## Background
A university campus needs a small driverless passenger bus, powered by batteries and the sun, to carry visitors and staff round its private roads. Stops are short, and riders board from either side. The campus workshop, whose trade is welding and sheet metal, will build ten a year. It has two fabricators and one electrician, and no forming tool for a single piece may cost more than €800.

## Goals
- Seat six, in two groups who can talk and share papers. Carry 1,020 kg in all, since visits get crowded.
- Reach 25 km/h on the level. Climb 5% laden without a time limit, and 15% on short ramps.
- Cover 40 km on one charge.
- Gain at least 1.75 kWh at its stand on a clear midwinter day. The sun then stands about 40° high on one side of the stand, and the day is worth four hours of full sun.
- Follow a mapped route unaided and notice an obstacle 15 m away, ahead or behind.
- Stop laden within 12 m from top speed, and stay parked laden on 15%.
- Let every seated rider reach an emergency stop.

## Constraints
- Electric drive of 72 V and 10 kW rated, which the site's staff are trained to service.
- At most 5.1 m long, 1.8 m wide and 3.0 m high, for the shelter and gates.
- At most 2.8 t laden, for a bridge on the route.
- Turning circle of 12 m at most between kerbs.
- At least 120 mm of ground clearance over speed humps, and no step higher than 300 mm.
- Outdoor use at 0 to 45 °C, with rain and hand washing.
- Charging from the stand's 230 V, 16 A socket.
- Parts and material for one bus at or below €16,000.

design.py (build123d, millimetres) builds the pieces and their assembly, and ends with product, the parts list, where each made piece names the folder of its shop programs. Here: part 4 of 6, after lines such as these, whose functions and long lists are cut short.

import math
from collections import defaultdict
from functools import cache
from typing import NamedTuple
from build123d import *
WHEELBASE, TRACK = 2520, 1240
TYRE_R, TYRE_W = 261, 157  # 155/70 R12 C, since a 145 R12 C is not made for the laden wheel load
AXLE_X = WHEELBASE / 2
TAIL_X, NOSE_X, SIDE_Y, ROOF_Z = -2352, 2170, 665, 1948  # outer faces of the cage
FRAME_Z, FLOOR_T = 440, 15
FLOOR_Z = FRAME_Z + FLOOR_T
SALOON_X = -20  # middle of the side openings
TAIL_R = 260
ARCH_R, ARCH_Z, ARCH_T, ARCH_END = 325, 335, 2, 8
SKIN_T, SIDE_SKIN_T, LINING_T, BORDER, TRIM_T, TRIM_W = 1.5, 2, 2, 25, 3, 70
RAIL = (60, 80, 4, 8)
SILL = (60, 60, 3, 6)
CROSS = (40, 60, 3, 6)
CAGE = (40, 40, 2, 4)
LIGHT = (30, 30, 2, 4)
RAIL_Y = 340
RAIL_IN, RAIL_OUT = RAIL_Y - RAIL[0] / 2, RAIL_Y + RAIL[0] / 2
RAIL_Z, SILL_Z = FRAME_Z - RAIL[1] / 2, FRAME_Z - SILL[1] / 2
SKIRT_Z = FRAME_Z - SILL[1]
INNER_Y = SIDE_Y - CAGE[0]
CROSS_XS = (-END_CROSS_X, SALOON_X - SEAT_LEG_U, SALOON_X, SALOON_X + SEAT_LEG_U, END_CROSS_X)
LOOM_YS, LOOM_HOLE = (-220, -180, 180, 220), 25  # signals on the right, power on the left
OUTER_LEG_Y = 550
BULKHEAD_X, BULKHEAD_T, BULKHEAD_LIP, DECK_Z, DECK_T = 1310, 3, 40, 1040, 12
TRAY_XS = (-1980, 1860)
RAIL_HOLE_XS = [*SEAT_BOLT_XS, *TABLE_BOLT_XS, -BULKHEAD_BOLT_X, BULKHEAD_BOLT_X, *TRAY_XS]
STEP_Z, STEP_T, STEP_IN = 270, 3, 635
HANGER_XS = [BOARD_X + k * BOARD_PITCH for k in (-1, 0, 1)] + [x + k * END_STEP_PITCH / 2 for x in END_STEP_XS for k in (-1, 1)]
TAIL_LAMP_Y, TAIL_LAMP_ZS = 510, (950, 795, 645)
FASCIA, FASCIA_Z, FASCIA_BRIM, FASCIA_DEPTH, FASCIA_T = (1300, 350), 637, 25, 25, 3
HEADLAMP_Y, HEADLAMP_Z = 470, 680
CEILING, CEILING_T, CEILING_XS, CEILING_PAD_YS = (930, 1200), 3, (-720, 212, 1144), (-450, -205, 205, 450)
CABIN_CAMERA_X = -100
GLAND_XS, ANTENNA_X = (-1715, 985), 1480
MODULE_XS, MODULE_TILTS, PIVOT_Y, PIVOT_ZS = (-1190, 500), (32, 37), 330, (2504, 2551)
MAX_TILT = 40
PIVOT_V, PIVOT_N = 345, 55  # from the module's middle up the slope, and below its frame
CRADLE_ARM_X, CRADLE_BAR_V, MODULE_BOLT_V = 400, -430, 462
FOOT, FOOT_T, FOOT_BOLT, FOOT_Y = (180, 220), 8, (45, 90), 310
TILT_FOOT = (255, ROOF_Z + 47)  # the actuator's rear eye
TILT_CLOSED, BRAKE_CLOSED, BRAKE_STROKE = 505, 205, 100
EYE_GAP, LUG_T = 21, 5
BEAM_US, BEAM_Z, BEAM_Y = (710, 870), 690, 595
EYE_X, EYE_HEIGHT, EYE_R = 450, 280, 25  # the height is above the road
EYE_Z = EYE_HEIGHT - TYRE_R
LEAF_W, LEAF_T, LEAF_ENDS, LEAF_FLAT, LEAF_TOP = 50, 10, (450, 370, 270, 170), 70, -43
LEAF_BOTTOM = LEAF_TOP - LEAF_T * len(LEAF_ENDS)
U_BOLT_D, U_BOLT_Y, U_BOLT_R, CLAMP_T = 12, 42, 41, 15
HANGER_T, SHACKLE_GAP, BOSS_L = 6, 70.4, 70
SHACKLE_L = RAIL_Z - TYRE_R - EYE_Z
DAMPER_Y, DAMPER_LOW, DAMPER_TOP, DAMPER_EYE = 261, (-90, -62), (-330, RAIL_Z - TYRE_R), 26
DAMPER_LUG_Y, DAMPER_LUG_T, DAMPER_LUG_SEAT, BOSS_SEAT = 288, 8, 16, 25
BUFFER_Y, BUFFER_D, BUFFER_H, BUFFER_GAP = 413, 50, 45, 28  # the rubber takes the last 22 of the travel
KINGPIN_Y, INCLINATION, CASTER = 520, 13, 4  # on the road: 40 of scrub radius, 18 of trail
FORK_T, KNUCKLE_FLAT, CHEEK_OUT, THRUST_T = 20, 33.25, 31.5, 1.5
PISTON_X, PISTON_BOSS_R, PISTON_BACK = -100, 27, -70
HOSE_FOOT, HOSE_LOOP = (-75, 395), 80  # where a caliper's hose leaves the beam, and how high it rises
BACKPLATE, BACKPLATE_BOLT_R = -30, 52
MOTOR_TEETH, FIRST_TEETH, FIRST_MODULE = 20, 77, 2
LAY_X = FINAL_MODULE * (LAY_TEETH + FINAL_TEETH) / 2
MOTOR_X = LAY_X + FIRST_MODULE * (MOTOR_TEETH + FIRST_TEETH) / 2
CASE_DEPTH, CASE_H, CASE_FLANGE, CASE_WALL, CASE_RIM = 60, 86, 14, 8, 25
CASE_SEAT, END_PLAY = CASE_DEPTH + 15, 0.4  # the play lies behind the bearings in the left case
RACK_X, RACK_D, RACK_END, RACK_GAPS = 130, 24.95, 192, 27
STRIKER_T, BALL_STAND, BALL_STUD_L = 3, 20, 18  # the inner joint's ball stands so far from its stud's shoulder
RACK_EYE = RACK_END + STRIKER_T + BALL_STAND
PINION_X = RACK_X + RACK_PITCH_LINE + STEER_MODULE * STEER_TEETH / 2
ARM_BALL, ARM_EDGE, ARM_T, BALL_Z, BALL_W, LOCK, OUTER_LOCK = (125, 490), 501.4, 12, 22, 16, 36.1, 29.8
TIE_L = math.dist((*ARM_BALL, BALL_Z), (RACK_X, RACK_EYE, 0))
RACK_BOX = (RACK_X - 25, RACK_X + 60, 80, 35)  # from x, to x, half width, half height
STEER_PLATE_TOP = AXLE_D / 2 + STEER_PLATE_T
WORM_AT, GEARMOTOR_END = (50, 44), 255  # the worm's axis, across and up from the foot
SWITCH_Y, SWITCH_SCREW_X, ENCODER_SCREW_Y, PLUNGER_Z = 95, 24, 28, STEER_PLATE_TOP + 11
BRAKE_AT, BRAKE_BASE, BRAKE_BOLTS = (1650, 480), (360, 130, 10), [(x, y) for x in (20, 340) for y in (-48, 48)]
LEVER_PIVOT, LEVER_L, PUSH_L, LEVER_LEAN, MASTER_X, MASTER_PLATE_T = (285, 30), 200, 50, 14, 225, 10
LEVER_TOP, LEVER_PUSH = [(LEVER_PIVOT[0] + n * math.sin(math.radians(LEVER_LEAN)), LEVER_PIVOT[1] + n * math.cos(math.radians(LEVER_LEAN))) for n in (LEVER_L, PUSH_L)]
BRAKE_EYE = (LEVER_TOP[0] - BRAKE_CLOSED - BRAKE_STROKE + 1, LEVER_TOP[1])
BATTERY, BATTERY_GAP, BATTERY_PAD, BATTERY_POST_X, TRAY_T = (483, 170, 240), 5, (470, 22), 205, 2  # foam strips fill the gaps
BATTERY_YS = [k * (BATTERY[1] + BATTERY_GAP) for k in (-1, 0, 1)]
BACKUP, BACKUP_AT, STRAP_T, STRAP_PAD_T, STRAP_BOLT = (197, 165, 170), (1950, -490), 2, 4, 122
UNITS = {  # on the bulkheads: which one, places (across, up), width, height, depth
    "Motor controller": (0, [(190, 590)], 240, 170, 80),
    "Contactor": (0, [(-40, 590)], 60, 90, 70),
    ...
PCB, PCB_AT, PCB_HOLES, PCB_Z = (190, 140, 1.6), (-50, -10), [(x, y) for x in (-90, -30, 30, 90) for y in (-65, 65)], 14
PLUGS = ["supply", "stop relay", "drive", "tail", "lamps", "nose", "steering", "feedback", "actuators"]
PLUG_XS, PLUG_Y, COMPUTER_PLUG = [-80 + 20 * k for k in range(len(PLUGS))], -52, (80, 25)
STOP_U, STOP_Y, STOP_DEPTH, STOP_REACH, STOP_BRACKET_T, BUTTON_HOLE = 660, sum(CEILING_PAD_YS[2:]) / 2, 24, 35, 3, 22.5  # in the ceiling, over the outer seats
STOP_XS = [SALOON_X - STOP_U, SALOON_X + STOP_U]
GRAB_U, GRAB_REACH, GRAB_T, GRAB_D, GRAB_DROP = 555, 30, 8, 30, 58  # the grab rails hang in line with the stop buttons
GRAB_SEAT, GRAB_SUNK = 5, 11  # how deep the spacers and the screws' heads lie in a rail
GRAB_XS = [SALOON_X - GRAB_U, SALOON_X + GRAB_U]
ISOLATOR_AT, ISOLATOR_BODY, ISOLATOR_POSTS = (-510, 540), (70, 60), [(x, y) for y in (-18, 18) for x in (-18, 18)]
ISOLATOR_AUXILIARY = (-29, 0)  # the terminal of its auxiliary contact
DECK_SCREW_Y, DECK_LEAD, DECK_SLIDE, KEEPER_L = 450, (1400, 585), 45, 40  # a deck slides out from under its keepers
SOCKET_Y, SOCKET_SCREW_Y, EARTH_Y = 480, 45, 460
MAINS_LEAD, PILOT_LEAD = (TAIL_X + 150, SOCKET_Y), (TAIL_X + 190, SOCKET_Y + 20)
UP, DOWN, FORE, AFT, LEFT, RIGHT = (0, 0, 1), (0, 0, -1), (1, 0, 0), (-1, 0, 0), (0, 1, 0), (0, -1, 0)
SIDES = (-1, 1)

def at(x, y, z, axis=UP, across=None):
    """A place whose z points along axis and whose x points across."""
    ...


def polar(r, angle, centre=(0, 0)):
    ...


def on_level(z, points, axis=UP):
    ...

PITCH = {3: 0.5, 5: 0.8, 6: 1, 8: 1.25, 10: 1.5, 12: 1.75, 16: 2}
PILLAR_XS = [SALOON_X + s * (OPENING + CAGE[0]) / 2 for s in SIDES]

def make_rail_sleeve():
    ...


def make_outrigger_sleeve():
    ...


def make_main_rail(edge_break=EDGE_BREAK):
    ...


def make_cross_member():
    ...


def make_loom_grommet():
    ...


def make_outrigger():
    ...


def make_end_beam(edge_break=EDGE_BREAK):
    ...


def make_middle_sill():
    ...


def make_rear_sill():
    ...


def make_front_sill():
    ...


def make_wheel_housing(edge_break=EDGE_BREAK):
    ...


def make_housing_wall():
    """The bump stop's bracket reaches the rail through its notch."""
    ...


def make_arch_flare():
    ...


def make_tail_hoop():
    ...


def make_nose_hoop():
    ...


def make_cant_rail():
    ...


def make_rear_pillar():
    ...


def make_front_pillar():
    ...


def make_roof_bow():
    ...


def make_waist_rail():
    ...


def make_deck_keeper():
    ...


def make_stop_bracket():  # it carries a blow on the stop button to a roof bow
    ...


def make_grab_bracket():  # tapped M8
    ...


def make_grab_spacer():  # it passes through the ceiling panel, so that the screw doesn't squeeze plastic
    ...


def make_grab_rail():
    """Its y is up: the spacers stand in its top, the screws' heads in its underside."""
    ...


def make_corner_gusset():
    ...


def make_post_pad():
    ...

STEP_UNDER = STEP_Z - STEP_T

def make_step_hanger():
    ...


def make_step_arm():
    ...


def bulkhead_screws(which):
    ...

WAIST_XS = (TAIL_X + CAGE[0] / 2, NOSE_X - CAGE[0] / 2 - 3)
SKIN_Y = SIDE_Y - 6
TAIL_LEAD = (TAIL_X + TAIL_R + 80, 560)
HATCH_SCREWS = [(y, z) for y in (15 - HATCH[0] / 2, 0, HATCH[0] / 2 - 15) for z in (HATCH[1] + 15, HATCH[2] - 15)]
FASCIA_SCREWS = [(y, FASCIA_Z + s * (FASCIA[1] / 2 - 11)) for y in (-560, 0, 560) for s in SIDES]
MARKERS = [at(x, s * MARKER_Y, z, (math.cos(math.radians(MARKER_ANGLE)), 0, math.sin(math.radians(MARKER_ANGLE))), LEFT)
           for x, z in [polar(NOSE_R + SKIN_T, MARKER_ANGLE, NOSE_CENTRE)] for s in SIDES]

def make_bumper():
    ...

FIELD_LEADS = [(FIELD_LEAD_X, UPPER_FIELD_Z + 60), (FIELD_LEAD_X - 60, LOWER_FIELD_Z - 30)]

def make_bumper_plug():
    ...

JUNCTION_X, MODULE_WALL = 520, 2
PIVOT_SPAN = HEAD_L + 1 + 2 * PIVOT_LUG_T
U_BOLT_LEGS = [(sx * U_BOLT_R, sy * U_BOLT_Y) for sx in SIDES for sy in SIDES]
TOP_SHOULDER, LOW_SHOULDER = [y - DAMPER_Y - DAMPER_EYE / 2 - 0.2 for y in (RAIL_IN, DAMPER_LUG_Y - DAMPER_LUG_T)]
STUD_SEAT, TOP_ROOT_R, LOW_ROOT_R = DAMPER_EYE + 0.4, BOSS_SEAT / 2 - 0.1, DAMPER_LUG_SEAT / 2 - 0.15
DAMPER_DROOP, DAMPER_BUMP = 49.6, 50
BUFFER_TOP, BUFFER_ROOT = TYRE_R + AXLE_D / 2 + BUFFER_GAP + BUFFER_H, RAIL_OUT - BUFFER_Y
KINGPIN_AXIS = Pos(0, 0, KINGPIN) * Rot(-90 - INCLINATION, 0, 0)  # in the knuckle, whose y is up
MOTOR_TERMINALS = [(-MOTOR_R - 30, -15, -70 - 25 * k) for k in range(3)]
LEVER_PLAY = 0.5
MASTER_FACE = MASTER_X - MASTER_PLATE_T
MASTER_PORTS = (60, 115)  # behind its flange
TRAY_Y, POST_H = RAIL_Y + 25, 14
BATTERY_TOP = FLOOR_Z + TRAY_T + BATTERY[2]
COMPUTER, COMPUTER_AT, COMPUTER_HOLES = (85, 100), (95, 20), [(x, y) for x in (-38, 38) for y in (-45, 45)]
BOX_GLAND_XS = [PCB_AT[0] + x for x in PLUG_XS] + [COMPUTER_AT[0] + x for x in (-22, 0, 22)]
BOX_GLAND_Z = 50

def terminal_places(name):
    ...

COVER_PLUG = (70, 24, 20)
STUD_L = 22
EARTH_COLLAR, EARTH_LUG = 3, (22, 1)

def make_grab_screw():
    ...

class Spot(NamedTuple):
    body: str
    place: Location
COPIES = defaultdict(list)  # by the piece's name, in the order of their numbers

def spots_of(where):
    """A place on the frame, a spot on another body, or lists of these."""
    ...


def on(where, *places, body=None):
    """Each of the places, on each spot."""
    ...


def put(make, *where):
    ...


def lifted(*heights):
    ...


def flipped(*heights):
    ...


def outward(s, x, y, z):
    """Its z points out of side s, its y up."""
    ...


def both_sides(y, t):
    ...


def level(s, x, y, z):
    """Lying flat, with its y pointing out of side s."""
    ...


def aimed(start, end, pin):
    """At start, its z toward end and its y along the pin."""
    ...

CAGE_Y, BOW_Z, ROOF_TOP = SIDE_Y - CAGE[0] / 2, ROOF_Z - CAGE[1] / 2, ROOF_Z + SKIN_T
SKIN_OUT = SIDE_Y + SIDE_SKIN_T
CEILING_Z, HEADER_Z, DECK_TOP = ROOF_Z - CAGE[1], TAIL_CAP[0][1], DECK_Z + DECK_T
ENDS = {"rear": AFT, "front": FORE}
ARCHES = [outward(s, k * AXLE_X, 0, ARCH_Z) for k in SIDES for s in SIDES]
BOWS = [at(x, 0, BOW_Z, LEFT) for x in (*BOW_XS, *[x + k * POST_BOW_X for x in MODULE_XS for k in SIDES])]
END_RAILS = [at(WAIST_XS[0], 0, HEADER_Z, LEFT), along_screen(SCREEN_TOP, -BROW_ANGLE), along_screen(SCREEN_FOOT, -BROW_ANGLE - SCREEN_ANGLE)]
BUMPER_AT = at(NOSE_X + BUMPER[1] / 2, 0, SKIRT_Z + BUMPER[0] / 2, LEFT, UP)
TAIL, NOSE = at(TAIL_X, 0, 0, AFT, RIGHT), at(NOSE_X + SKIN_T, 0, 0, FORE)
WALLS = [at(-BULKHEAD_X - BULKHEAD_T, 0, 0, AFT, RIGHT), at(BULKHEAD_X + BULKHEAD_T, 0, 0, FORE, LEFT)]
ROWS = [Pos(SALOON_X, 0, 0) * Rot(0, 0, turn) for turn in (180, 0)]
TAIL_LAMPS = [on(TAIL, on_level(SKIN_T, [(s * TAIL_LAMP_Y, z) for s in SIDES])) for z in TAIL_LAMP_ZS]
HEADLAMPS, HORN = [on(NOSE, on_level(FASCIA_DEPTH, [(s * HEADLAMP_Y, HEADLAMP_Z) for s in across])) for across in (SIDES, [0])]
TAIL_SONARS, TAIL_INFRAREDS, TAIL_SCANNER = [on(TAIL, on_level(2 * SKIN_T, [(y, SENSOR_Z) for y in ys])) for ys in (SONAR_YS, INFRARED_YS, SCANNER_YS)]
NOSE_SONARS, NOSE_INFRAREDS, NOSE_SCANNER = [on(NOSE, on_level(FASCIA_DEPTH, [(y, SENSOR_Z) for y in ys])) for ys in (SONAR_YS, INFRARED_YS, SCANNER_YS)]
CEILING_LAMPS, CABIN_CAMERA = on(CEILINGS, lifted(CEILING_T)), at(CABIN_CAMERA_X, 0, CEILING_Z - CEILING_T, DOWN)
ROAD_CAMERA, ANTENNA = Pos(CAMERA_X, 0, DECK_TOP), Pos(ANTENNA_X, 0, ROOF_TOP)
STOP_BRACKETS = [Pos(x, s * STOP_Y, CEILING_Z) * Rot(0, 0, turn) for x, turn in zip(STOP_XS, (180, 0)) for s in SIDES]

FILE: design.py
GRAB_BRACKETS = [Pos(x, s * STOP_Y, CEILING_Z) * Rot(0, 0, turn) for x, turn in zip(GRAB_XS, (0, 180)) for s in SIDES]
GRAB_RAILS = [at(SALOON_X, s * STOP_Y, CEILING_Z - GRAB_DROP + GRAB_SEAT - GRAB_D / 2, FORE) for s in SIDES]
ISOLATOR = on(TAIL, Pos(*ISOLATOR_AT))
HATCH_PLUG, FASCIA_PLUG = on(TAIL, Pos(300, 620, SKIN_T) * Rot(180, 0, 0)), on(NOSE, Pos(-330, HEADLAMP_Z, FASCIA_DEPTH - FASCIA_T) * Rot(180, 0, 0))
INLET = at(TAIL_X + SILL[0] / 2, SOCKET_Y, SKIRT_Z, DOWN)
EARTH = at(TAIL_X + SILL[0], EARTH_Y, SILL_Z, FORE)
UNIT_FIXINGS = [on(wall, on_level(0, bulkhead_screws(k))) for k, wall in enumerate(WALLS)] + on(INLET, on_level(0, [(0, s * SOCKET_SCREW_Y) for s in SIDES]))
HATCH_FIXINGS, FASCIA_FIXINGS = on(TAIL, on_level(SKIN_T, HATCH_SCREWS)), on(NOSE, on_level(0, FASCIA_SCREWS))


def unit(name):
    return on(WALLS[UNITS[name][0]], [Pos(*place) for place in UNITS[name][1]])


BOX, BOX_D = unit("Control box"), UNITS["Control box"][4]
BOARD_AT, COMPUTER_ON = on(BOX, Pos(*PCB_AT, PCB_Z)), on(BOX, Pos(*COMPUTER_AT, PCB_Z))

# Roof modules
POSTS = [Pos(x, PIVOT_Y, 0) for x in MODULE_XS]
POST_FEET = [Pos(x, FOOT_Y, ROOF_TOP) for x in MODULE_XS]
PIVOTS = [Pos(x, PIVOT_Y, z) for x, z in zip(MODULE_XS, PIVOT_ZS)]
CRADLES = [Spot(f"{end} cradle", pivot * Rot(tilt, 0, 0)) for end, pivot, tilt in zip(ENDS, PIVOTS, MODULE_TILTS)]
MODULES = [on(cradle, Pos(0, -PIVOT_V, PIVOT_N) * Rot(0, 0, turn)) for cradle, turn in zip(CRADLES, (180, 0))]
LOW_BAR_V, CRADLE_N = CRADLE_BAR_V - PIVOT_V, PIVOT_N - LIGHT[1] / 2
TILT_FEET = [Vector(x, *TILT_FOOT) for x in MODULE_XS]
TILT_EYES = [(cradle.place * Pos(0, LOW_BAR_V, 0)).position for cradle in CRADLES]
TILT_HOUSINGS = [Spot(f"{end} tilt actuator", aimed(foot, eye, FORE)) for end, foot, eye in zip(ENDS, TILT_FEET, TILT_EYES)]
TILT_RODS = [Spot(f"{end} tilt rod", Location(eye, housing.place.orientation) * Pos(0, 0, -TILT_CLOSED)) for end, eye, housing in zip(ENDS, TILT_EYES, TILT_HOUSINGS)]
CLEVIS = (-EYE_GAP / 2 - LUG_T, EYE_GAP / 2)  # where the two cheeks of an actuator's eye begin
CLEVIS_OUT = EYE_GAP / 2 + LUG_T

# Axles: each has a frame of its own, whose x points to the springs' fixed eyes
AXLES = {"rear": Spot("rear axle", Pos(-AXLE_X, 0, TYRE_R)), "front": Spot("front axle", Pos(AXLE_X, 0, TYRE_R) * Rot(0, 0, 180))}
CORNERS = {"rear right": ("rear", -1), "rear left": ("rear", 1), "front left": ("front", -1), "front right": ("front", 1)}
REAR, FRONT = AXLES.values()


def corners(places, part="axle", end=""):
    """places(s) in the axles' frames, on the frame, on the axle, or on a part of that corner."""
    body = lambda corner, axle: {"frame": "frame", "axle": f"{axle} axle"}.get(part, f"{corner} {part}")
    return [spot for corner, (axle, s) in CORNERS.items() if end in axle for spot in on(AXLES[axle], places(s), body=body(corner, axle))]


def hubs(part, end=""):
    return corners(lambda s: at(0, s * TRACK / 2, 0, (0, s, 0)), part, end)


def damper_place(s):
    return aimed((DAMPER_LOW[0], s * DAMPER_Y, DAMPER_LOW[1]), (DAMPER_TOP[0], s * DAMPER_Y, DAMPER_TOP[1]), LEFT)


WHEELS, FRONT_WHEELS, REAR_WHEELS = hubs("wheel"), hubs("wheel", "front"), hubs("wheel", "rear")
KNUCKLES, TUBE_ENDS = hubs("knuckle", "front"), hubs("axle", "rear")
DRUM_BRAKES = corners(lambda s: outward(s, 0, TRACK / 2, 0), end="rear")
SPRING_EYES = corners(lambda s: outward(s, EYE_X, RAIL_Y, EYE_Z), "frame")
SHACKLE_PINS = corners(lambda s: [outward(s, -EYE_X, RAIL_Y, EYE_Z + z) for z in (0, SHACKLE_L)], "shackle")
SHACKLE_BOSSES = corners(lambda s: outward(s, -EYE_X, RAIL_Y, EYE_Z + SHACKLE_L), "frame")
CLAMPS = corners(lambda s: Pos(0, s * RAIL_Y, LEAF_BOTTOM - CLAMP_T))
LOW_STUDS = corners(lambda s: at(DAMPER_LOW[0], s * (DAMPER_LUG_Y - DAMPER_LUG_T), DAMPER_LOW[1], (0, -s, 0)))
TOP_STUDS = corners(lambda s: at(DAMPER_TOP[0], s * RAIL_IN, DAMPER_TOP[1], (0, -s, 0)), "frame")
BUFFERS = corners(lambda s: level(s, 0, BUFFER_Y, BUFFER_TOP - TYRE_R), "frame")
KINGPINS = corners(lambda s: Rot(0, CASTER, 0) * level(s, 0, KINGPIN_Y, 0) * Rot(INCLINATION, 0, 0), end="front")
SPINDLES = corners(lambda s: Rot(0, CASTER, 0) * outward(s, 0, TRACK / 2, 0), "knuckle", "front")
KINGPIN_FACES = on(on(SPINDLES, KINGPIN_AXIS), lifted(KNUCKLE_FLAT), flipped(-KNUCKLE_FLAT))
WASHER_T = 2.5

# Steering
PINION = on(FRONT, Pos(PINION_X, 0, 0), body="steering pinion")
RACK_BOX_AT, GEARMOTOR = on(FRONT, Pos(PINION_X, 0, 0)), on(FRONT, Pos(PINION_X, 0, STEER_PLATE_TOP))
RACK_ENDS = on(FRONT, [at(RACK_X, s * RACK_BOX[2], 0, (0, s, 0)) for s in SIDES])
ENCODER = on(RACK_BOX_AT, flipped(-RACK_BOX[3]))
SWITCHES = corners(lambda s: level(s, RACK_X, SWITCH_Y, STEER_PLATE_TOP), end="front")
PLUNGERS = corners(lambda s: at(RACK_X, s * SWITCH_Y, PLUNGER_Z, (0, s, 0)), "plunger", "front")
STRIKERS = on(FRONT, [outward(s, RACK_X, RACK_END, 0) for s in SIDES], body="rack")
INNER_BALLS = on(STRIKERS, flipped(STRIKER_T + BALL_STAND))
OUTER_BALLS = corners(lambda s: Pos(ARM_BALL[0], s * ARM_BALL[1], BALL_Z), "knuckle", "front")
TIE_RODS = corners(lambda s: aimed((RACK_X, s * RACK_EYE, 0), (ARM_BALL[0], s * ARM_BALL[1], BALL_Z), UP) * Pos(0, 0, TIE_L / 2), "tie rod", "front")
OUTER_ROD_ENDS, INNER_ROD_ENDS = on(TIE_RODS, lifted(TIE_L / 2)), on(TIE_RODS, flipped(-TIE_L / 2))

# Final drive: z runs along the axle, to the left
GEARS = on(REAR, at(0, 0, 0, LEFT))
RIGHT_CASE, LEFT_CASE = on(REAR, at(0, 0, 0, RIGHT)), GEARS
CASES = RIGHT_CASE + LEFT_CASE
DIFFERENTIAL = on(GEARS, Rot(0, 0, 180), body="differential")
LAYSHAFT_AT = on(GEARS, Pos(LAY_X, 0, 0), body="layshaft")
MOTOR = on(GEARS, Pos(MOTOR_X, 0, -CASE_H))
ROTOR = on(GEARS, Pos(MOTOR_X, 0, 0) * Rot(0, 0, 180 / MOTOR_TEETH), body="rotor")
BEARING_ZS = lifted(-CASE_SEAT, CASE_DEPTH)

# Brake actuator
BRAKE = Pos(*BRAKE_AT, FLOOR_Z)
LEVER = on(BRAKE, at(LEVER_PIVOT[0], 0, LEVER_PIVOT[1], RIGHT) * Rot(0, 0, -LEVER_LEAN), body="brake lever")
LEVER_FOOT, TOWER = on(BRAKE, at(LEVER_PIVOT[0], 0, LEVER_PIVOT[1], RIGHT)), on(BRAKE, at(BRAKE_EYE[0], 0, BRAKE_EYE[1], LEFT, AFT))
LEVER_OUT = CLEVIS_OUT + LEVER_PLAY + LUG_T
MASTER = on(BRAKE, at(MASTER_FACE, 0, LEVER_PUSH[1], AFT, RIGHT))
BRAKE_HOUSING = on(BRAKE, at(BRAKE_EYE[0], 0, BRAKE_EYE[1], FORE, DOWN), body="brake actuator")
ACTUATOR_PINS = [[at(*foot, FORE) for foot in TILT_FEET], on(CRADLES, at(0, LOW_BAR_V, 0, FORE)), on(TOWER, flipped(0)), on(LEVER, Pos(0, LEVER_L, 0))]
CHASSIS_NUTS = [on(SPRING_EYES, flipped(-RAIL[0] / 2 - HANGER_T)), on(SHACKLE_PINS, flipped(-SHACKLE_GAP / 2 - HANGER_T)), on(CLAMPS, on_level(0, U_BOLT_LEGS, DOWN)),
                on(LOW_STUDS, lifted(LOW_SHOULDER + STUD_SEAT + WASHER_T)), on(TOP_STUDS, lifted(TOP_SHOULDER + STUD_SEAT + WASHER_T)), on(OUTER_BALLS, lifted(BALL_W / 2)),
                on(CRADLES, at(-PIVOT_SPAN / 2 - WASHER_T, 0, 0, AFT)), on(LEVER_FOOT, flipped(-LEVER_OUT))]
CHASSIS_WASHERS = [on(LOW_STUDS, lifted(LOW_SHOULDER + STUD_SEAT)), on(TOP_STUDS, lifted(TOP_SHOULDER + STUD_SEAT)), on(CRADLES, at(-PIVOT_SPAN / 2, 0, 0, AFT))]


def rivets(xs, zs, y):
    return [outward(s, x, y, z) for s in SIDES for x in xs for z in zs]


# ---------------------------------------------------------------- aids for the product's description
def copies(names, *filters):
    return [copy for name in names.split(", ") for copy in COPIES[name] if all(test(copy) for test in filters)]


def one(name, *filters):
    return copies(name, *filters)[0].name


def of(body):
    return lambda copy: body in copy.body


def side(s):
    return lambda copy: s * copy.place.position.Y > 0


def half(k):
    return lambda copy: k * copy.place.position.X > 0


def near(where, reach):
    return lambda copy: any((copy.place.position - spot.place.position).length < reach for spot in spots_of(where))


def point(where, x=0, y=0, z=0):
    return [round(v, 4) for v in (spots_of(where)[0].place * Pos(x, y, z)).position]


def heading(where, way=UP):
    return [round(a - b, 6) + 0.0 for a, b in zip((spots_of(where)[0].place * Pos(*way)).position, spots_of(where)[0].place.position)]


def made(material, finish, names):
    return {name: {"folder": name.lower().replace(" ", "_"), "material": material, "finish": finish} for name in names.split(", ")}


def standard(table):
    return {name: {"bought": size} for name, size in table.items()}


def bought(what, material, finish, grams, *threads, **more):
    return {"bought": what, "material": material, "finish": finish, "grams": grams, **({"threads": [t for group in threads for t in group]} if threads else {}), **more}


def thread(d, places, length, male=False, pitch=None):
    """Each runs from its place along -z."""
    return [{"male": male, "d": d, "pitch": pitch or PITCH[d], "from": point(place), "to": point(place, z=-length)} for place in places]


STUD_THREAD = thread(12, [Pos()], STUD_L, male=True)


@cache
def bounds(copy_name):
    name, number = copy_name.rsplit("-", 1)
    return COPIES[name][int(number) - 1].shape.bounding_box(optimal=False)


def joined(kind, table):
    """Joins each piece to those of its partners that lie against it on the same body."""
    meet = lambda a, b: all(low - 0.6 < high for x, y in ((a, b), (b, a)) for low, high in zip(x.min, y.max))
    return [[a.name, b.name, kind] for names, partners in table.items() for a in copies(names) for b in copies(partners) if a.body == b.body and meet(bounds(a.name), bounds(b.name))]


OWN, BACK = lambda copy: heading(copy.place), lambda copy: heading(copy.place, DOWN)  # along a piece's own z, and against it
RADIAL = lambda copy: heading(copy.place, FORE)
OUTSIDE = lambda copy: (0, math.copysign(1, copy.place.position.Y), 0)
INSIDE = lambda copy: (0, -math.copysign(1, copy.place.position.Y), 0)
ENDWISE = lambda copy: (math.copysign(1, copy.place.position.X), 0, 0)
FITTED = set()


def fit(names, way, travel, *filters, **more):
    """Steps for the copies that are still to be put: one for each piece and direction."""
    steps = defaultdict(list)
    for copy in copies(names, lambda copy: copy.name not in FITTED, *filters):
        FITTED.add(copy.name)
        steps[copy.name.rsplit("-", 1)[0], tuple(way(copy) if callable(way) else way)].append(copy.name)
    return [{"put": put_now, "from": list(direction), "travel": travel, **more} for (_, direction), put_now in steps.items()]


def singly(steps):
    return [{**step, "put": [name]} for step in steps for name in step["put"]]


def fit_unit(names, way, travel, *filters):
    """The parts of a bought unit go in together, one unit at a time."""
    parts = [copies(name, lambda copy: copy.name not in FITTED, *filters) for name in names.split(", ")]
    FITTED.update(copy.name for kind in parts for copy in kind)
    units = [[copy for kind in parts for copy in kind]] if len(parts[0]) == 1 else zip(*parts)
    return [{"put": [copy.name for copy in pieces], "from": list(way(pieces[0]) if callable(way) else way), "travel": travel} for pieces in units]


def group(name, way, travel, *steps):
    return [{"group": name, "steps": [step for some in steps for step in some]}, {"put": ["@" + name], "from": list(way), "travel": travel}]


def hinge(name, parent, body, where, axis=UP, **more):
    return {"name": name, "type": "hinge", "on": parent, "moves": body, "at": point(where), "axis": list(axis), **more}


def slide(name, parent, body, where, axis, span, **more):
    return {"name": name, "type": "slide", "on": parent, "moves": body, "at": point(where), "axis": list(axis), "range": [round(v, 2) for v in span], **more}


def corner_joints(corner, axle, s):
    base, body = AXLES[axle], f"{axle} axle"
    across, damper = heading(base, LEFT), on(base, damper_place(s))
    return [hinge(f"{corner} leaf", body, f"{corner} leaf", on(base, Pos(-LEAF_FLAT, s * RAIL_Y, (LEAF_TOP + LEAF_BOTTOM) / 2)), across, range=[-16, 16], flexes=one("Leaf spring tail", of(corner))),
            hinge(f"{corner} shackle", "frame", f"{corner} shackle", on(base, Pos(-EYE_X, s * RAIL_Y, EYE_Z + SHACKLE_L)), across),
            hinge(f"{corner} damper eye", body, f"{corner} damper", damper, across),
            slide(f"{corner} damper", f"{corner} damper", f"{corner} damper rod", damper, heading(damper), (-DAMPER_BUMP, DAMPER_DROOP))]


def corner_loops(corner, axle, s):
    base = AXLES[axle]
    return [{"between": [f"{corner} leaf", f"{corner} shackle"], "at": point(base, -EYE_X, s * RAIL_Y, EYE_Z), "axis": heading(base, LEFT)},
            {"between": [f"{corner} damper rod", "frame"], "at": point(base, DAMPER_TOP[0], s * DAMPER_Y, DAMPER_TOP[1]), "axis": heading(base, LEFT)}]


def tilt_length(k, tilt):
    """From pin to pin of a module's actuator."""
    return math.dist(polar(LOW_BAR_V, tilt, (PIVOT_Y, PIVOT_ZS[k])), TILT_FOOT)


def tilt_joints(k, end):
    now = tilt_length(k, MODULE_TILTS[k])
    return [hinge(f"{end} module", "frame", f"{end} cradle", PIVOTS[k], FORE, range=[-MODULE_TILTS[k], MAX_TILT - MODULE_TILTS[k]]),
            hinge(f"{end} tilt foot", "frame", f"{end} tilt actuator", TILT_HOUSINGS[k], FORE),
            slide(f"{end} tilt", f"{end} tilt actuator", f"{end} tilt rod", TILT_HOUSINGS[k], heading(TILT_HOUSINGS[k]), (tilt_length(k, MAX_TILT) - now, tilt_length(k, 0) - now))]


def sprung(axle):
    """Steps that clamp the springs under an axle."""
    here = near(AXLES[axle], 600)
    return [*fit_unit("Leaf spring, Leaf spring tail", DOWN, 100, here), *fit("U bolt", UP, 160, here), *fit("Clamp plate", DOWN, 40, here), *fit("Chassis nut", DOWN, 30, here, near(CLAMPS, 70)),
            *fit("Eye sleeve, Shackle sleeve", OUTSIDE, 80, here, lambda copy: copy.place.position.Z < SKIRT_Z)]


def seat_row(k):
    """Steps that build a row of seats on the bench and carry it in."""
    here, name = half(k), "front seat row" if k > 0 else "rear seat row"
    steps = [*fit("Seat beam", UP, 10, here, near(on(ROWS, Pos(BEAM_US[0], 0, BEAM_Z)), 30)), *fit("Seat leg", DOWN, 20, here), *fit("Seat brace", UP, 230, here), *fit("Seat beam, Seat sleeve", UP, 50, here),
             *fit("Seat end plate", OUTSIDE, 20, lambda copy: k * RADIAL(copy)[0] > 0), *fit("Shield spacer, Dish spacer", OUTSIDE, 20, here),
             *fit_unit("Seat cushion, Seat back, Seat shell, Headrest", UP, 100, lambda copy: k * RADIAL(copy)[0] > 0), *fit("Seat screw", DOWN, 300, here), *fit("Pedestal cover", OUTSIDE, 60, here),
             *fit("Left seat shield, Right seat shield", OUTSIDE, 60, lambda copy: k * copy.shape.center().X > 0), *fit("Shield washer, Shield screw, Recline button", OUTSIDE, 60, here),
             *fit("Armrest dowel, Left armrest, Right armrest, Armrest sleeve, Armrest washer, Armrest screw with thread lock", OUTSIDE, 60, here), *fit("Armrest pad", UP, 30, here)]
    return [{"group": name, "steps": steps}, {"put": ["@" + name], "path": [[0, 0, 10], [-k * 450, 0, 0], [0, -1600, 0]]}]


def from_saloon(piece):
    """A piece is brought in from the side, and along the floor."""
    FITTED.add(piece.name)
    x, y, _ = piece.place.position
    return [{"put": [piece.name], "path": [[0, 0, 130], [round(SALOON_X - x), 0, 0], [0, math.copysign(600, y), 0]]}]


def into_module(nut):
    """A nut is brought up beside the cradle's arm, and over the frame's flange."""
    FITTED.add(nut.name)
    inward = (spots_of(MODULES["front" in nut.body])[0].place.inverse() * nut.place).position
    moves = (0, 0, 14), (-math.copysign(40, inward.X), -math.copysign(90, inward.Y), 0), (0, 0, -90)
    return {"put": [nut.name], "path": [heading(nut.place, move) for move in moves]}


def with_fittings(panel, way, fittings, spots, *more):
    """Steps that put lamps and sensors into a panel, and the panel on the bus."""
    return group(panel.lower(), way, 90, fit(panel, UP, 10), fit(fittings, OWN, 40, near(spots, 1)), fit("Thin nut", OWN, 30, near(spots, 5)), *more)


def spring_seats(*filters):
    return [*fit("Spring saddle, Damper lug", DOWN, 60, *filters), *fit("Lower damper stud", OWN, 20, *filters)]


def differential():
    """Steps that build the differential and lower it into the case. Its gear passes beside the layshaft's upper bearing, then moves across into mesh."""
    steps = [*fit_unit("Differential cage, Side gear", UP, 10), *fit("Final gear", RIGHT, 90), *fit("Ring screw", OWN, 90), *fit_unit("Differential bearing inner, Differential bearing outer", LEFT, 30)]
    moves = (0, 0, 50), (-10, 0, 0), (0, 0, 120)
    return [{"group": "differential", "steps": steps}, {"put": ["@differential"], "path": [heading(GEARS, move) for move in moves]}]


def rear_end(s):
    """Steps for one axle tube, and the half shaft and brake in it."""
    here, out, inward = (side(s), half(-1)), (0, s, 0), (0, -s, 0)
    name, case = ("right", RIGHT_CASE) if s < 0 else ("left", LEFT_CASE)
    return [*group(f"{name} axle tube", out, 40, fit("Tube flange", out, 10, *here), fit("Axle tube", out, 40, near(case, 1), lambda copy: OWN(copy)[1] * s > 0), fit("Bearing housing", out, 40, *here), spring_seats(*here)),
            *singly(fit("Flange screw", OWN, 40, *here)),
            *group(f"{name} half shaft", out, 700, fit("Half shaft", out, 10, *here), fit("Wheel stud", BACK, 60, *here), fit("Drum brake", inward, 700, *here),
                   fit_unit("Wheel bearing inner, Wheel bearing outer", inward, 650, *here), fit("Bearing collar", inward, 650, *here)),
            *singly(fit("Mounting screw", OWN, 30, *here)), *fit("Brake drum", out, 100, *here)]


def front_end(s):
    """Steps for one knuckle with its hub, brake and tie rod."""
    here, out, inward, name = (side(s), half(1), lambda copy: copy.place.position.Z < SKIRT_Z), (0, s, 0), (0, -s, 0), "right" if s < 0 else "left"
    corner = of(f"front {name}")
    return [*group(f"{name} knuckle", heading(KINGPINS[s < 0], LEFT), 150, fit("Knuckle", out, 10, corner), fit("Steering arm", AFT, 20, corner), fit("Caliper plate", out, 150, corner), fit("Kingpin bush", BACK, 40, corner), fit("Thrust washer", OWN, 10, corner)),
            *fit("Kingpin", OWN, 150, *here), *fit("Kingpin washer, Kingpin nut", OWN, 40, *here),
            *group(f"{name} hub", out, 150, fit("Front hub", out, 10, corner), fit("Wheel stud", BACK, 110, corner), fit_unit("Inner hub cone, Inner hub cup", inward, 50, corner), fit("Hub seal", inward, 20, corner)),
            *fit_unit("Outer hub cone, Outer hub cup", out, 50, corner), *fit("Spindle washer, Spindle nut", out, 100, corner), *fit("Split pin", lambda copy: heading(copy.place, AFT), 45, corner), *fit("Hub cap, Brake disc", out, 100, corner),
            *fit("Brake caliper", FORE, 80, corner), *fit("Flange screw", OWN, 40, corner),
            *fit("Switch striker", out, 20, *here), *fit_unit("Left hand rod end, Left hand rod end ball", out, 30, *here),
            *group(f"{name} tie rod", heading(TIE_RODS[s < 0]), 30, fit("Tie rod", out, 10, corner), fit("Thin nut, Left hand nut", BACK, 40, corner), fit_unit("Rod end, Rod end ball", OWN, 40, *here)),
            *fit("Rod end spacer", out, 30, *here), *fit("Outer tie bolt", DOWN, 80, *here), *fit("Chassis nut", UP, 50, *here, near(OUTER_BALLS, 20))]


# ---------------------------------------------------------------- cable ways
def via(where, *points):
    """Corners of a cable's way, in the frame of a spot."""
    spot = spots_of(where)[0]
    return [(spot.body, (spot.place * Pos(*p)).position) for p in points]


def way(*points):
    return via(Pos(), *points)


def cable(d, finish, *legs):
    """Its corners are rounded to three and a half diameters."""
    route = [corner for leg in legs for corner in leg]
    runs = [b[1] - a[1] for a, b in zip(route, route[1:])]
    station = lambda body, p, run: [body, [round(v, 2) for v in p], [round(v, 4) for v in run.normalized()]]
    through = [station(*route[0], runs[0])]
    for k, ((body, p), before, after) in enumerate(zip(route[1:], runs, runs[1:])):
        room = min(before.length * (0.49 if k else 0.98), after.length * (0.49 if k < len(runs) - 2 else 0.98))
        back = min(3.5 * d * math.tan(math.radians(before.get_angle(after)) / 2), room)
        if back > 0.5:
            through += [station(body, p - before.normalized() * back, before), station(body, p + after.normalized() * back, after)]
    return {"d": d, "finish": finish, "through": through + [station(*route[-1], runs[-1])]}


def terminal(name, k, out, copy=0):
    """From a unit's terminal to a point that stands so far from its bulkhead."""
    x, y = terminal_places(name)[k]
    return via(unit(name)[copy], (x, y, UNITS[name][4] + 8), (x, y, out))


def jumper(d, finish, start, end, out):
    return cable(d, finish, terminal(start[0], start[1], out, *start[2:]), terminal(end[0], end[1], out, *end[2:])[::-1])


def post(tray, y, k, up=70):
    return way(*[(TRAY_XS[tray] + k * BATTERY_POST_X, BATTERY_YS[y], BATTERY_TOP + POST_H + z) for z in (0, up)])


def backup_post(k, up):
    return way(*[(BACKUP_AT[0] + k * 75, BACKUP_AT[1] + 58, FLOOR_Z + STRAP_T + BACKUP[2] + POST_H + z) for z in (0, up)])


def plug(name, down, shift=0):
    """From a socket in the control box, out through its gland, and down to a height."""
    k = [*PLUGS, "road camera", "cabin camera", "antenna"].index(name)
    x, gland = BOX_GLAND_XS[k] + shift, down - UNITS["Control box"][1][0][1]
    if name in PLUGS:
        return via(BOX, (x, PCB_AT[1] + PLUG_Y, PCB_Z + PCB[2]), (x, PCB_AT[1] + PLUG_Y, BOX_GLAND_Z), (x, gland, BOX_GLAND_Z))
    return via(BOX, (x, COMPUTER_AT[1] - 50, PCB_Z + 8), (x, -50, PCB_Z + 8), (x, -85, BOX_GLAND_Z), (x, gland, BOX_GLAND_Z))


def from_box(name, down, out, shift=0):
    """As plug, and on into the bay."""
    leg = plug(name, down, shift)
    return leg + way((out, leg[-1][1].Y, down))


def stud(spot, out=22, shift=0):
    return via(spot, (shift, 0, -STUD_L), (shift, 0, -STUD_L - out))

def daisy_chain(spots):
    return [cable(4, SIGNAL, stud(a, shift=2), stud(b, shift=-2)[::-1]) for a, b in zip(spots_of(spots), spots_of(spots)[1:])]


def under_floor(y, x, top, start=-1):
    """Down through the floor at one end, through the cross members, and up at the other."""
    return way((start * x, y, top), (start * x, y, SILL_Z), (-start * x, y, SILL_Z), (-start * x, y, top))


def over_ceiling(x, s, z, toward, lane):
    """Across to the gap beside the ceiling, and down under the bows."""
    return way((x, s * CHANNEL_Y, z), (x + toward * 45, s * CHANNEL_Y, CEILING_Z - 10 - 7 * lane))


def through_deck(k, s, z, dx=0, dy=0):
    return way(*[(k * DECK_LEAD[0] + dx, s * DECK_LEAD[1] + dy, height) for height in (z, DECK_Z - 40)])


def side_channel(k, s, lane, dx=0, dy=0):
    z = CEILING_Z - 10 - 7 * lane
    return way((k * (DECK_LEAD[0] - 80), s * CHANNEL_Y, z)) + through_deck(k, s, z, dx, dy)


def to_tracker(number, out):
    leg = terminal("Solar tracker", 0, out, number)
    return way((leg[1][1].X, leg[1][1].Y, DECK_Z - 40)) + leg[::-1]


def into_gland(k, dx, z):
    x = GLAND_XS[k] + dx
    return way((x, 150, ROOF_TOP + 30), (x, 0, ROOF_TOP + 30), (x, 0, z))


def module_lead(k):
    end, x, z = SIDES[k], MODULE_XS[k], PIVOT_ZS[k]
    return (via(CRADLES[k], (end * JUNCTION_X, -PIVOT_V, PIVOT_N + 6), (end * JUNCTION_X, -PIVOT_V, 15), (end * (CRADLE_ARM_X + 40), -20, 15), (end * 150, 0, 10))
            + way((x + end * 130, PIVOT_Y + 20, z - 110), (x + end * 30, PIVOT_Y, z - 220), (x + end * 30, PIVOT_Y, ROOF_TOP + 30)))


def tilt_lead(k):
    return via(TILT_HOUSINGS[k], (-40, 0, 14), (-40, 0, -14)) + way((MODULE_XS[k] + SIDES[k] * 70, TILT_FOOT[0] + 30, TILT_FOOT[1] + 70), (MODULE_XS[k] + SIDES[k] * 150, TILT_FOOT[0], ROOF_TOP + 30))


def motor_lead(d, finish, k, end):
    """From the controller through the floor, in a loop to the axle, and over its tube."""
    start = terminal("Motor controller", k, 128)
    x, y = start[1][1].X, start[1][1].Y
    return cable(d, finish, start, way((x, y, 400), (x + 5, end[0][1].Y, 290)), via(REAR, (-110, end[0][1].Y, 10), (-45, end[0][1].Y, 75)), end)


def phase_end(k):
    x, y, z = MOTOR_TERMINALS[k]
    return via(MOTOR, (x - 36, -75, z), (x - 36, y, z), (x, y, z))


def to_front_axle(x, y):
    """Down through the floor, and in a loop to the front axle."""
    return way((x, y, 400), (x, y, 290)) + via(FRONT, (-110, -y, 10), (-50, -y, 75))


def caliper_hose(k, z):
    """Between beam and knuckle it stands in a loop, which opens and closes as the wheel steers."""
    s, lane = SIDES[k], 1.5 * z
    foot, top, down, port = (HOSE_FOOT[0], s * (HOSE_FOOT[1] - lane)), HOSE_LOOP + lane, PISTON_BACK - 40 + lane, -s * 4 * z
    return (via(FRONT, (-60, s * 290, z), (*foot, z), (*foot, top))
            + via(KNUCKLES[k], (PISTON_X, -s * top, down), (PISTON_X, port, down), (PISTON_X, port, PISTON_BACK)))


def drum_pipe(s, z):
    return via(REAR, (-60, s * 150, z), (-60, s * 430, z), (3 * z, s * 520, 76), (3 * z, s * (TRACK / 2 + BACKPLATE + 4), 76))


def master_port(k):
    x, y, z = point(MASTER, -26, 0, MASTER_PORTS[k])
    return way((x, y, z), (x, y + 45, z), (x, y + 45, 770 + 10 * k))


def at_isolator(place, out):
    return via(ISOLATOR, *[(*place, -ISOLATOR_BODY[1] - back) for back in (out, 8)])


def to_isolator(k, z, place=None):
    """Along the left side of the rear tray, to a post or to another place."""
    lane = 400 + 14 * k
    return way((-1600, 300, z), (-1690, lane, z), (-2150, lane, z)) + at_isolator(place or ISOLATOR_POSTS[k], 55)


def at_plug(spot, end, shift=0):
    """Into one end of a cover's plug."""
    return via(spot, *[(end * (COVER_PLUG[0] / 2 + out), shift, COVER_PLUG[2] / 2) for out in (25, 0)])


def at_button(k, s, end):
    """Into a stop button, from the side of the bus (end 1) or from its middle."""
    return way(*[(STOP_XS[k], s * (STOP_Y + end * out), BUTTON_LEAD_Z) for out in (60, 10)])


POWER, SIGNAL, EARTH_GREEN, PIPE = "#d9661e plastic", "black rubber", "#9bb52a plastic", "steel"
CHANNEL_Y, LOFT_Z, BUTTON_LEAD_Z = (CEILING[1] / 2 + INNER_Y) / 2, ROOF_Z - CAGE[1] / 2, CEILING_Z - CEILING_T + STOP_DEPTH - 4
CONVERTER_LEAD_Y, BRAKE_PIPE_Y = LOOM_YS[1] - 2.8, LOOM_YS[1] + 7.2  # side by side in one row of grommets


def harness():
    """Battery, fuse and phase leads are single cores; every other cable holds all the cores of its circuit. Clips and ties are left out"""
    tail_chain, nose_chain = [sorted(sensors, key=lambda spot: spot.place.position.Y) for sensors in (TAIL_SONARS + TAIL_INFRAREDS + TAIL_SCANNER, NOSE_SONARS + NOSE_INFRAREDS + NOSE_SCANNER)]
    right_lamps, left_lamps = zip(*TAIL_LAMPS)
    lamp_lead = lambda k, toward, dx: stud(CEILING_LAMPS[k], 14, dx) + over_ceiling(CEILING_XS[k] + dx, -1, CEILING_Z - CEILING_T + STUD_L + 14, toward, 0)
    (upper_x, upper_z), (lower_x, lower_z) = FIELD_LEADS
    return [
        # 72 V traction circuit
        *[cable(12, POWER, post(tray, a, k), post(tray, a + 1, k)[::-1]) for tray in (0, 1) for a, k in ((0, 1 - 2 * tray), (1, 2 * tray - 1))],
        cable(12, POWER, post(0, 2, 1), way((-1560, 305, 780), (-1560, 305, 581.5)), terminal("Main fuse", 0, 60)[:1]),
        cable(12, POWER, terminal("Main fuse", 1, 150), to_isolator(1, 581.5)), cable(12, POWER, terminal("Contactor", 0, 200), to_isolator(0, 559)), jumper(12, POWER, ("Contactor", 2), ("Motor controller", 0), 132),
        jumper(8, POWER, ("Contactor", 0), ("Fuse box", 8), 160), jumper(5, POWER, ("Fuse box", 9), ("Motor controller", 6), 112),
        cable(12, POWER, post(0, 0, -1, 100), under_floor(LOOM_YS[3], 1442, 810)[:3], way((1442, LOOM_YS[3], 791.5)), terminal("Tray fuse", 0, 129)[::-1]),
        cable(12, POWER, terminal("Tray fuse", 1, 250), post(1, 0, 1, 80)[::-1]),
        cable(12, POWER, terminal("Motor controller", 1, 175), way((-1488, 90, 519)), under_floor(LOOM_YS[2] - 3, 1435, 519)[:3], way((1435, LOOM_YS[2] - 3, 770)), post(1, 2, -1, 60)[::-1]),
        *[motor_lead(10, POWER, 2 + k, phase_end(k)) for k in range(3)],
        motor_lead(6, SIGNAL, 5, via(MOTOR, (-102, -75, -130), (-102, -32, -130))),
        # Charging
        cable(7, SIGNAL, module_lead(0), into_gland(0, -4, 1880), through_deck(-1, 1, 1880, -8, 8), to_tracker(1, 118)),
        cable(7, SIGNAL, module_lead(1), into_gland(1, -4, LOFT_Z), over_ceiling(GLAND_XS[1] - 4, 1, LOFT_Z, -1, 0), side_channel(-1, 1, 0, 8, 8), to_tracker(2, 126)),
        cable(5, SIGNAL, way((TAIL_X + TAIL_R - 6, TAIL_LEAD[1], ROOF_TOP + 2.5), (TAIL_LEAD[0] - 45, TAIL_LEAD[1], ROOF_TOP + 20), (*TAIL_LEAD, ROOF_TOP + 20), (*TAIL_LEAD, 1870)),
              through_deck(-1, 1, 1870, -10, -2), to_tracker(3, 134)),
        *[cable(5, SIGNAL, way((upper_x + 3, s * SKIN_OUT, upper_z)), through_deck(-1, s, upper_z, 3, -9 * s), to_tracker(2 - 2 * s, 110)) for s in SIDES],
        *[cable(5, SIGNAL, way((lower_x, s * SKIN_OUT, lower_z), (lower_x, s * CAGE_Y, lower_z), (upper_x - 3, s * CAGE_Y, upper_z), (upper_x - 3, s * SKIN_OUT, upper_z))) for s in SIDES],
        *[jumper(7, SIGNAL, ("Solar tracker", 1, k), ("Fuse box", 2 + k), 96) for k in range(5)],
        cable(9, SIGNAL, via(INLET, (23, 0, 40), (120, 0, 40)), way((*MAINS_LEAD, 709), (-1600, 435, 709)), terminal("Charger", 0, 90)[:1]),
        cable(4, EARTH_GREEN, via(INLET, (23, SOCKET_Y - EARTH_Y, 40), (75, SOCKET_Y - EARTH_Y, 40)), via(EARTH, (0, -EARTH_LUG[0], 45), (0, -EARTH_LUG[0], EARTH_COLLAR + EARTH_LUG[1]))),
        jumper(8, POWER, ("Charger", 1), ("Fuse box", 1), 150), cable(12, POWER, terminal("Fuse box", 0, 200), to_isolator(3, 620)), jumper(8, POWER, ("Fuse box", 7), ("Motor controller", 1), 145),
        cable(8, POWER, at_isolator(ISOLATOR_POSTS[1], 35)[::-1], at_isolator(ISOLATOR_POSTS[2], 35)),
        # 12 V supply
        jumper(8, POWER, ("Fuse box", 10), ("Converter", 0), 110),
        cable(14, SIGNAL, terminal("Converter", 1, 160), way((-1473, -300, 660)), under_floor(CONVERTER_LEAD_Y, 1412, 660)[:3], way((1412, CONVERTER_LEAD_Y, 524)), terminal("Backup fuse box", 0, 99)[::-1]),
        cable(10, SIGNAL, backup_post(-1, 120), way((1530, -30, 761)), terminal("Backup fuse box", 2, 217)[::-1]),
        cable(10, SIGNAL, backup_post(1, 158), terminal("Backup relay", 0, 200)[::-1]), jumper(10, SIGNAL, ("Backup relay", 2), ("Backup fuse box", 3), 237),
        cable(5, SIGNAL, terminal("Backup relay", 1, 92), way((1405, 100, 660)), under_floor(LOOM_YS[2] + 6.5, 1405, 600, 1)[:3], way((-1405, LOOM_YS[2] + 6.5, 500)), to_isolator(2, 530, ISOLATOR_AUXILIARY)),
        *[lead for k, d, fuse, driver in ((0, 11, 1, "Steering driver"), (1, 9, 5, "Actuator driver"))
          for lead in (jumper(d, SIGNAL, ("Backup fuse box", fuse), ("Drive relay", 0, k), 160), jumper(d, SIGNAL, ("Drive relay", 2, k), (driver, 0), 110))],
        jumper(7, SIGNAL, ("Backup fuse box", 6), ("Brake battery", 0), 175), jumper(7, SIGNAL, ("Brake battery", 1), ("Brake relay", 1), 120),
        jumper(4, SIGNAL, ("Actuator driver", 1), ("Brake battery", 2), 190),  # its charge contact, read through the actuators' socket
        cable(7, SIGNAL, from_box("supply", 700, 1500), terminal("Backup fuse box", 4, 187)[::-1]),
        cable(4, SIGNAL, via(BOARD_AT, (*COMPUTER_PLUG, PCB[2]), (*COMPUTER_PLUG, 32)), via(COMPUTER_ON, (-37, -20, 32), (-37, -20, PCB[2]))),
        *[cable(4, SIGNAL, terminal(*source, 210), via(unit(fan), (39, 39, 210), (39, 39, UNITS[fan][4]))) for source, fan in ((("Converter", 2), "Rear bay fan"), (("Backup fuse box", 7), "Front bay fan"))],
        # Stop circuit
        cable(5, SIGNAL, at_button(1, -1, 1)[::-1], over_ceiling(STOP_XS[1], -1, BUTTON_LEAD_Z, 1, 2), side_channel(1, -1, 2, 8, -8), way((1408, -293, DECK_Z - 40)), terminal("Stop relay", 0, 95)[::-1]),
        *[cable(5, SIGNAL, at_button(k, -1, -1)[::-1], at_button(k, 1, -1)) for k in (0, 1)],
        cable(5, SIGNAL, at_button(1, 1, 1)[::-1], over_ceiling(STOP_XS[1], 1, BUTTON_LEAD_Z, -1, 2), over_ceiling(STOP_XS[0], 1, BUTTON_LEAD_Z, 1, 2)[::-1], at_button(0, 1, 1)),
        cable(5, SIGNAL, from_box("stop relay", 690, 1425), terminal("Stop relay", 2, 112)[::-1]), jumper(5, SIGNAL, ("Stop relay", 1), ("Drive relay", 1, 0), 140),
        jumper(5, SIGNAL, ("Stop relay", 1), ("Drive relay", 1, 1), 150), jumper(4, SIGNAL, ("Drive relay", 1, 1), ("Brake relay", 2), 75),
        cable(5, SIGNAL, via(INLET, (23, SOCKET_Y - PILOT_LEAD[1], 40), (160, SOCKET_Y - PILOT_LEAD[1], 40)), way((*PILOT_LEAD, 690), (-1620, 420, 690)), terminal("Contactor", 1, 240)[::-1]),
        # Commands and feedback
        cable(8, SIGNAL, plug("drive", 655), under_floor(LOOM_YS[0] + 4.5, 1408, 655, 1), way((-1470, -295, 655)), terminal("Motor controller", 7, 157)[::-1]),
        jumper(5, SIGNAL, ("Motor controller", 7), ("Contactor", 1), 195),
        cable(5, SIGNAL, from_box("steering", 680, 1400), terminal("Steering driver", 1, 87)[::-1]),
        cable(6, SIGNAL, from_box("actuators", 670, 1408), terminal("Actuator driver", 1, 87)[::-1]),
        cable(4, SIGNAL, from_box("feedback", 660, 1580, 3), way((1605, 330, 542)), via(MASTER, (150, 0, MASTER_PORTS[0]), (59, 0, MASTER_PORTS[0]))),
        cable(11, SIGNAL, terminal("Steering driver", 2, 128), to_front_axle(1441, -205), via(GEARMOTOR, (GEARMOTOR_END - 25, 205, WORM_AT[1]), (GEARMOTOR_END - 25, WORM_AT[0] + 40, WORM_AT[1]))),
        *[cable(4, SIGNAL, terminal("Steering driver", 3 + k, 128), to_front_axle(1441, -180 + 15 * k), via(FRONT, (20, s * SWITCH_Y, 54), (RACK_X - 31, s * SWITCH_Y, 54))) for k, s in enumerate((1, -1))],
        cable(4, SIGNAL, from_box("feedback", 650, 1441, -3), way((1441, 155, 600)), to_front_axle(1441, 155)[:3], via(FRONT, (-50, -60, -75), (PINION_X, 0, -75), (PINION_X, 0, -RACK_BOX[3] - 22))),
        jumper(7, SIGNAL, ("Actuator driver", 2), ("Brake relay", 0), 145),
        cable(7, SIGNAL, terminal("Brake relay", 3, 150), way((1600, BRAKE_AT[1], 730)), via(BRAKE_HOUSING, (-51, 0, -25), (-51, 0, 14))),
        cable(5, SIGNAL, tilt_lead(0), into_gland(0, 5, 1877), way((GLAND_XS[0] + 5, -CHANNEL_Y, 1877)), side_channel(1, -1, 3, 8, 0), way((1420, 250, DECK_Z - 40)), terminal("Actuator driver", 3, 107)[::-1]),
        cable(5, SIGNAL, tilt_lead(1), into_gland(1, 5, LOFT_Z), over_ceiling(GLAND_XS[1] + 5, 1, LOFT_Z, 1, 0), side_channel(1, 1, 0, 8, 0), way((1410, 280, DECK_Z - 40)), terminal("Actuator driver", 4, 97)[::-1]),
        # Lamps, sensors, cameras and antenna
        *[cable(4, SIGNAL, lamp_lead(k, 1, 2), lamp_lead(k + 1, -1, -2)[::-1]) for k in (0, 1)],
        cable(4, SIGNAL, lamp_lead(2, 1, 2), side_channel(1, -1, 0, -8, 0), way((1470, -5, DECK_Z - 40)), from_box("lamps", 710, 1470, -4)[::-1]),
        cable(8, SIGNAL, plug("tail", 670), under_floor(LOOM_YS[0] - 4.5, 1422, 670, 1), way((-1543, -293, 950), (-2250, -TAIL_LAMP_Y, 950)), stud(right_lamps[0], shift=-2)[:1]),
        *daisy_chain(right_lamps), *daisy_chain(left_lamps), cable(5, SIGNAL, stud(right_lamps[0], 40), way(*[(-2290, s * 440, 1010) for s in SIDES]), stud(left_lamps[0], 40, -2)[::-1]),
        *[cable(4, SIGNAL, from_box("lamps", 705, 1490), way((1490, s * 480, DECK_Z - 70), (DECK_LEAD[0], s * (DECK_LEAD[1] - 10), DECK_Z - 70)), through_deck(1, s, DECK_TOP + 17, 0, -10 * s)[:1], stud(marker, 60)[::-1])
          for s, marker in zip(SIDES, MARKERS)],
        # The hatch and the fascia each hang on a slack loop, and come off at a plug
        cable(5, SIGNAL, stud(right_lamps[2], 90, 2), way((-2260, -420, 480), (-2290, -400, 800), (-2300, -360, 620)), at_plug(HATCH_PLUG, 1)),
        cable(4, SIGNAL, at_plug(HATCH_PLUG, -1)[::-1], way((-2300, -260, 600)), stud(tail_chain[0], 33, -2)[::-1]), *daisy_chain(tail_chain),
        *[cable(4, SIGNAL, from_box(name, 700 - 10 * k, 1500 + 10 * k, 4 - 4 * k), way((1600, -300 + 10 * k, 880), (2130, -300 + 10 * k, 880), (2130, -200 + 10 * k, 480), (2140, -250, HEADLAMP_Z)), at_plug(FASCIA_PLUG, 1, 8 * k - 4))
          for k, name in enumerate(("lamps", "nose"))],
        cable(4, SIGNAL, at_plug(FASCIA_PLUG, -1, -4)[::-1], way((2145, -420, HEADLAMP_Z)), stud(HEADLAMPS[0], 30, -2)[::-1]), *daisy_chain(HEADLAMPS),
        cable(4, SIGNAL, stud(HEADLAMPS[1], 30, 2), stud(HORN, 30)[::-1]),
        cable(4, SIGNAL, at_plug(FASCIA_PLUG, -1, 4)[::-1], way((2150, -400, 600)), stud(nose_chain[0], shift=-2)[::-1]), *daisy_chain(nose_chain),
        cable(5, SIGNAL, stud(ROAD_CAMERA, 50), way((1500, BOX_GLAND_XS[-3], DECK_TOP - 72)), from_box("road camera", 700, 1500)[::-1]),
        cable(4, SIGNAL, stud(CABIN_CAMERA, 14), over_ceiling(CABIN_CAMERA_X, -1, CEILING_Z - CEILING_T + STUD_L + 14, 1, 1), side_channel(1, -1, 1, 0, -8), way((1450, BOX_GLAND_XS[-2], DECK_Z - 40)), from_box("cabin camera", 710, 1450)[::-1]),
        cable(4, SIGNAL, stud(ANTENNA, 14), over_ceiling(ANTENNA_X, 1, ROOF_TOP - STUD_L - 14, -1, 1), through_deck(1, 1, CEILING_Z - 17, -8, 0), way((1430, BOX_GLAND_XS[-1], DECK_Z - 40)), from_box("antenna", 715, 1430)[::-1]),
        # Brake lines, one circuit for each axle; the hoses from frame to axle and to the calipers are drawn like the pipes
        cable(5, PIPE, master_port(0), way((1441, 250, 770)), to_front_axle(1441, 250)[:1], way((1441, 215, 290)), via(FRONT, (-100, -200, 4)), caliper_hose(0, 4)),
        cable(5, PIPE, caliper_hose(0, -4)[::-1], caliper_hose(1, -4)),
        cable(5, PIPE, master_port(1), way((1426, BRAKE_PIPE_Y, 780), (1426, BRAKE_PIPE_Y, SILL_Z), (-1400, BRAKE_PIPE_Y, SILL_Z), (-1480, -130, 300)), via(REAR, (-140, -125, 4)), drum_pipe(-1, 4)),
        cable(5, PIPE, drum_pipe(-1, -4)[::-1], via(REAR, (-135, -110, -4), (-135, 110, -4)), drum_pipe(1, -4)),
    ]


if __name__ == "__main__":
    assembly = Compound(children=[
        *put(make_main_rail, [at(0, s * RAIL_Y, RAIL_Z, FORE) for s in SIDES]),  # Main rail
        *put(make_rail_sleeve, [Pos(x, s * RAIL_Y, FRAME_Z - RAIL[1]) for x in RAIL_HOLE_XS for s in SIDES]),  # Rail sleeve
        *put(make_cross_member, [at(x, 0, SILL_Z, LEFT) for x in CROSS_XS]),  # Cross member
        *put(make_loom_grommet, [at(x + CROSS[0] / 2, y, SILL_Z, FORE) for x in CROSS_XS for y in LOOM_YS]),  # Loom grommet
        *put(make_outrigger, [outward(s, x, 0, SILL_Z) for x in CROSS_XS for s in SIDES]),  # Outrigger
        *put(make_outrigger_sleeve, [Pos(x, s * OUTER_LEG_Y, SKIRT_Z) for x in CROSS_XS for s in SIDES]),  # Outrigger sleeve
        *put(make_end_beam, [at(x, 0, SILL_Z, LEFT) for x in (TAIL_X + SILL[0] / 2, NOSE_X - SILL[0] / 2)]),  # End beam
        *put(make_middle_sill, [at(0, s * (SIDE_Y - SILL[0] / 2), SILL_Z, FORE, UP) for s in SIDES]),  # Middle sill
        *put(make_rear_sill, [at(0, s * (SIDE_Y - SILL[0] / 2), SILL_Z, AFT, UP) for s in SIDES]),  # Rear sill
        *put(make_front_sill, [at(0, s * (SIDE_Y - SILL[0] / 2), SILL_Z, FORE, UP) for s in SIDES]),  # Front sill
        *put(make_housing_wall, on(ARCHES, lifted(RAIL_OUT))),  # Housing wall
        *put(make_wheel_housing, on(ARCHES, lifted(RAIL_OUT + ARCH_T))),  # Wheel housing
        *put(make_arch_flare, on(ARCHES, lifted(SIDE_Y + 10))),  # Arch flare
        *put(make_tail_hoop, [at(0, s * CAGE_Y, 0, RIGHT) for s in SIDES]),  # Tail hoop
        *put(make_nose_hoop, [at(0, s * CAGE_Y, 0, RIGHT) for s in SIDES]),  # Nose hoop
        *put(make_cant_rail, [at(0, s * CAGE_Y, BOW_Z, FORE) for s in SIDES]),  # Cant rail
        *put(make_rear_pillar, [Pos(PILLAR_XS[0], s * CAGE_Y, 0) for s in SIDES]),  # Rear pillar
        *put(make_front_pillar, [Pos(PILLAR_XS[1], s * CAGE_Y, 0) for s in SIDES]),  # Front pillar
        *put(make_roof_bow, BOWS, END_RAILS),  # Roof bow
        *put(make_waist_rail, [at(x, 0, DECK_Z - CAGE[1] / 2, LEFT) for x in WAIST_XS]),  # Waist rail
        *put(make_deck_keeper, [outward(s, x, 0, DECK_TOP + 0.5 + LIGHT[1] / 2) for x in WAIST_XS for s in SIDES]),  # Deck keeper
        *put(make_stop_bracket, STOP_BRACKETS),  # Stop bracket
        *put(make_grab_bracket, GRAB_BRACKETS),  # Grab bracket
        *put(make_grab_spacer, on(GRAB_BRACKETS, lifted(-GRAB_DROP))),  # Grab spacer
        *put(make_grab_rail, GRAB_RAILS),  # Grab rail
        *put(make_grab_screw, on(GRAB_BRACKETS, flipped(GRAB_SEAT + GRAB_SUNK - GRAB_DROP - GRAB_D))),  # Grab screw
        *put(make_corner_gusset, both_sides(SKIN_Y, ARCH_T)),  # Corner gusset
        *put(make_post_pad, [Pos(x, FOOT_Y, ROOF_Z - 10) for x in MODULE_XS]),  # Post pad
        *put(make_bumper, BUMPER_AT),  # Bumper
        *put(make_bumper_plug, on(BUMPER_AT, lifted(SIDE_Y), flipped(-SIDE_Y))),  # Bumper plug
        *put(make_step_hanger, [Pos(x, s * (STEP_IN - LIGHT[0] / 2), 0) for x in HANGER_XS for s in SIDES]),  # Step hanger
        *put(make_step_arm, [outward(s, x, STEP_IN, STEP_UNDER - LIGHT[1] / 2) for x in HANGER_XS for s in SIDES]),  # Step arm
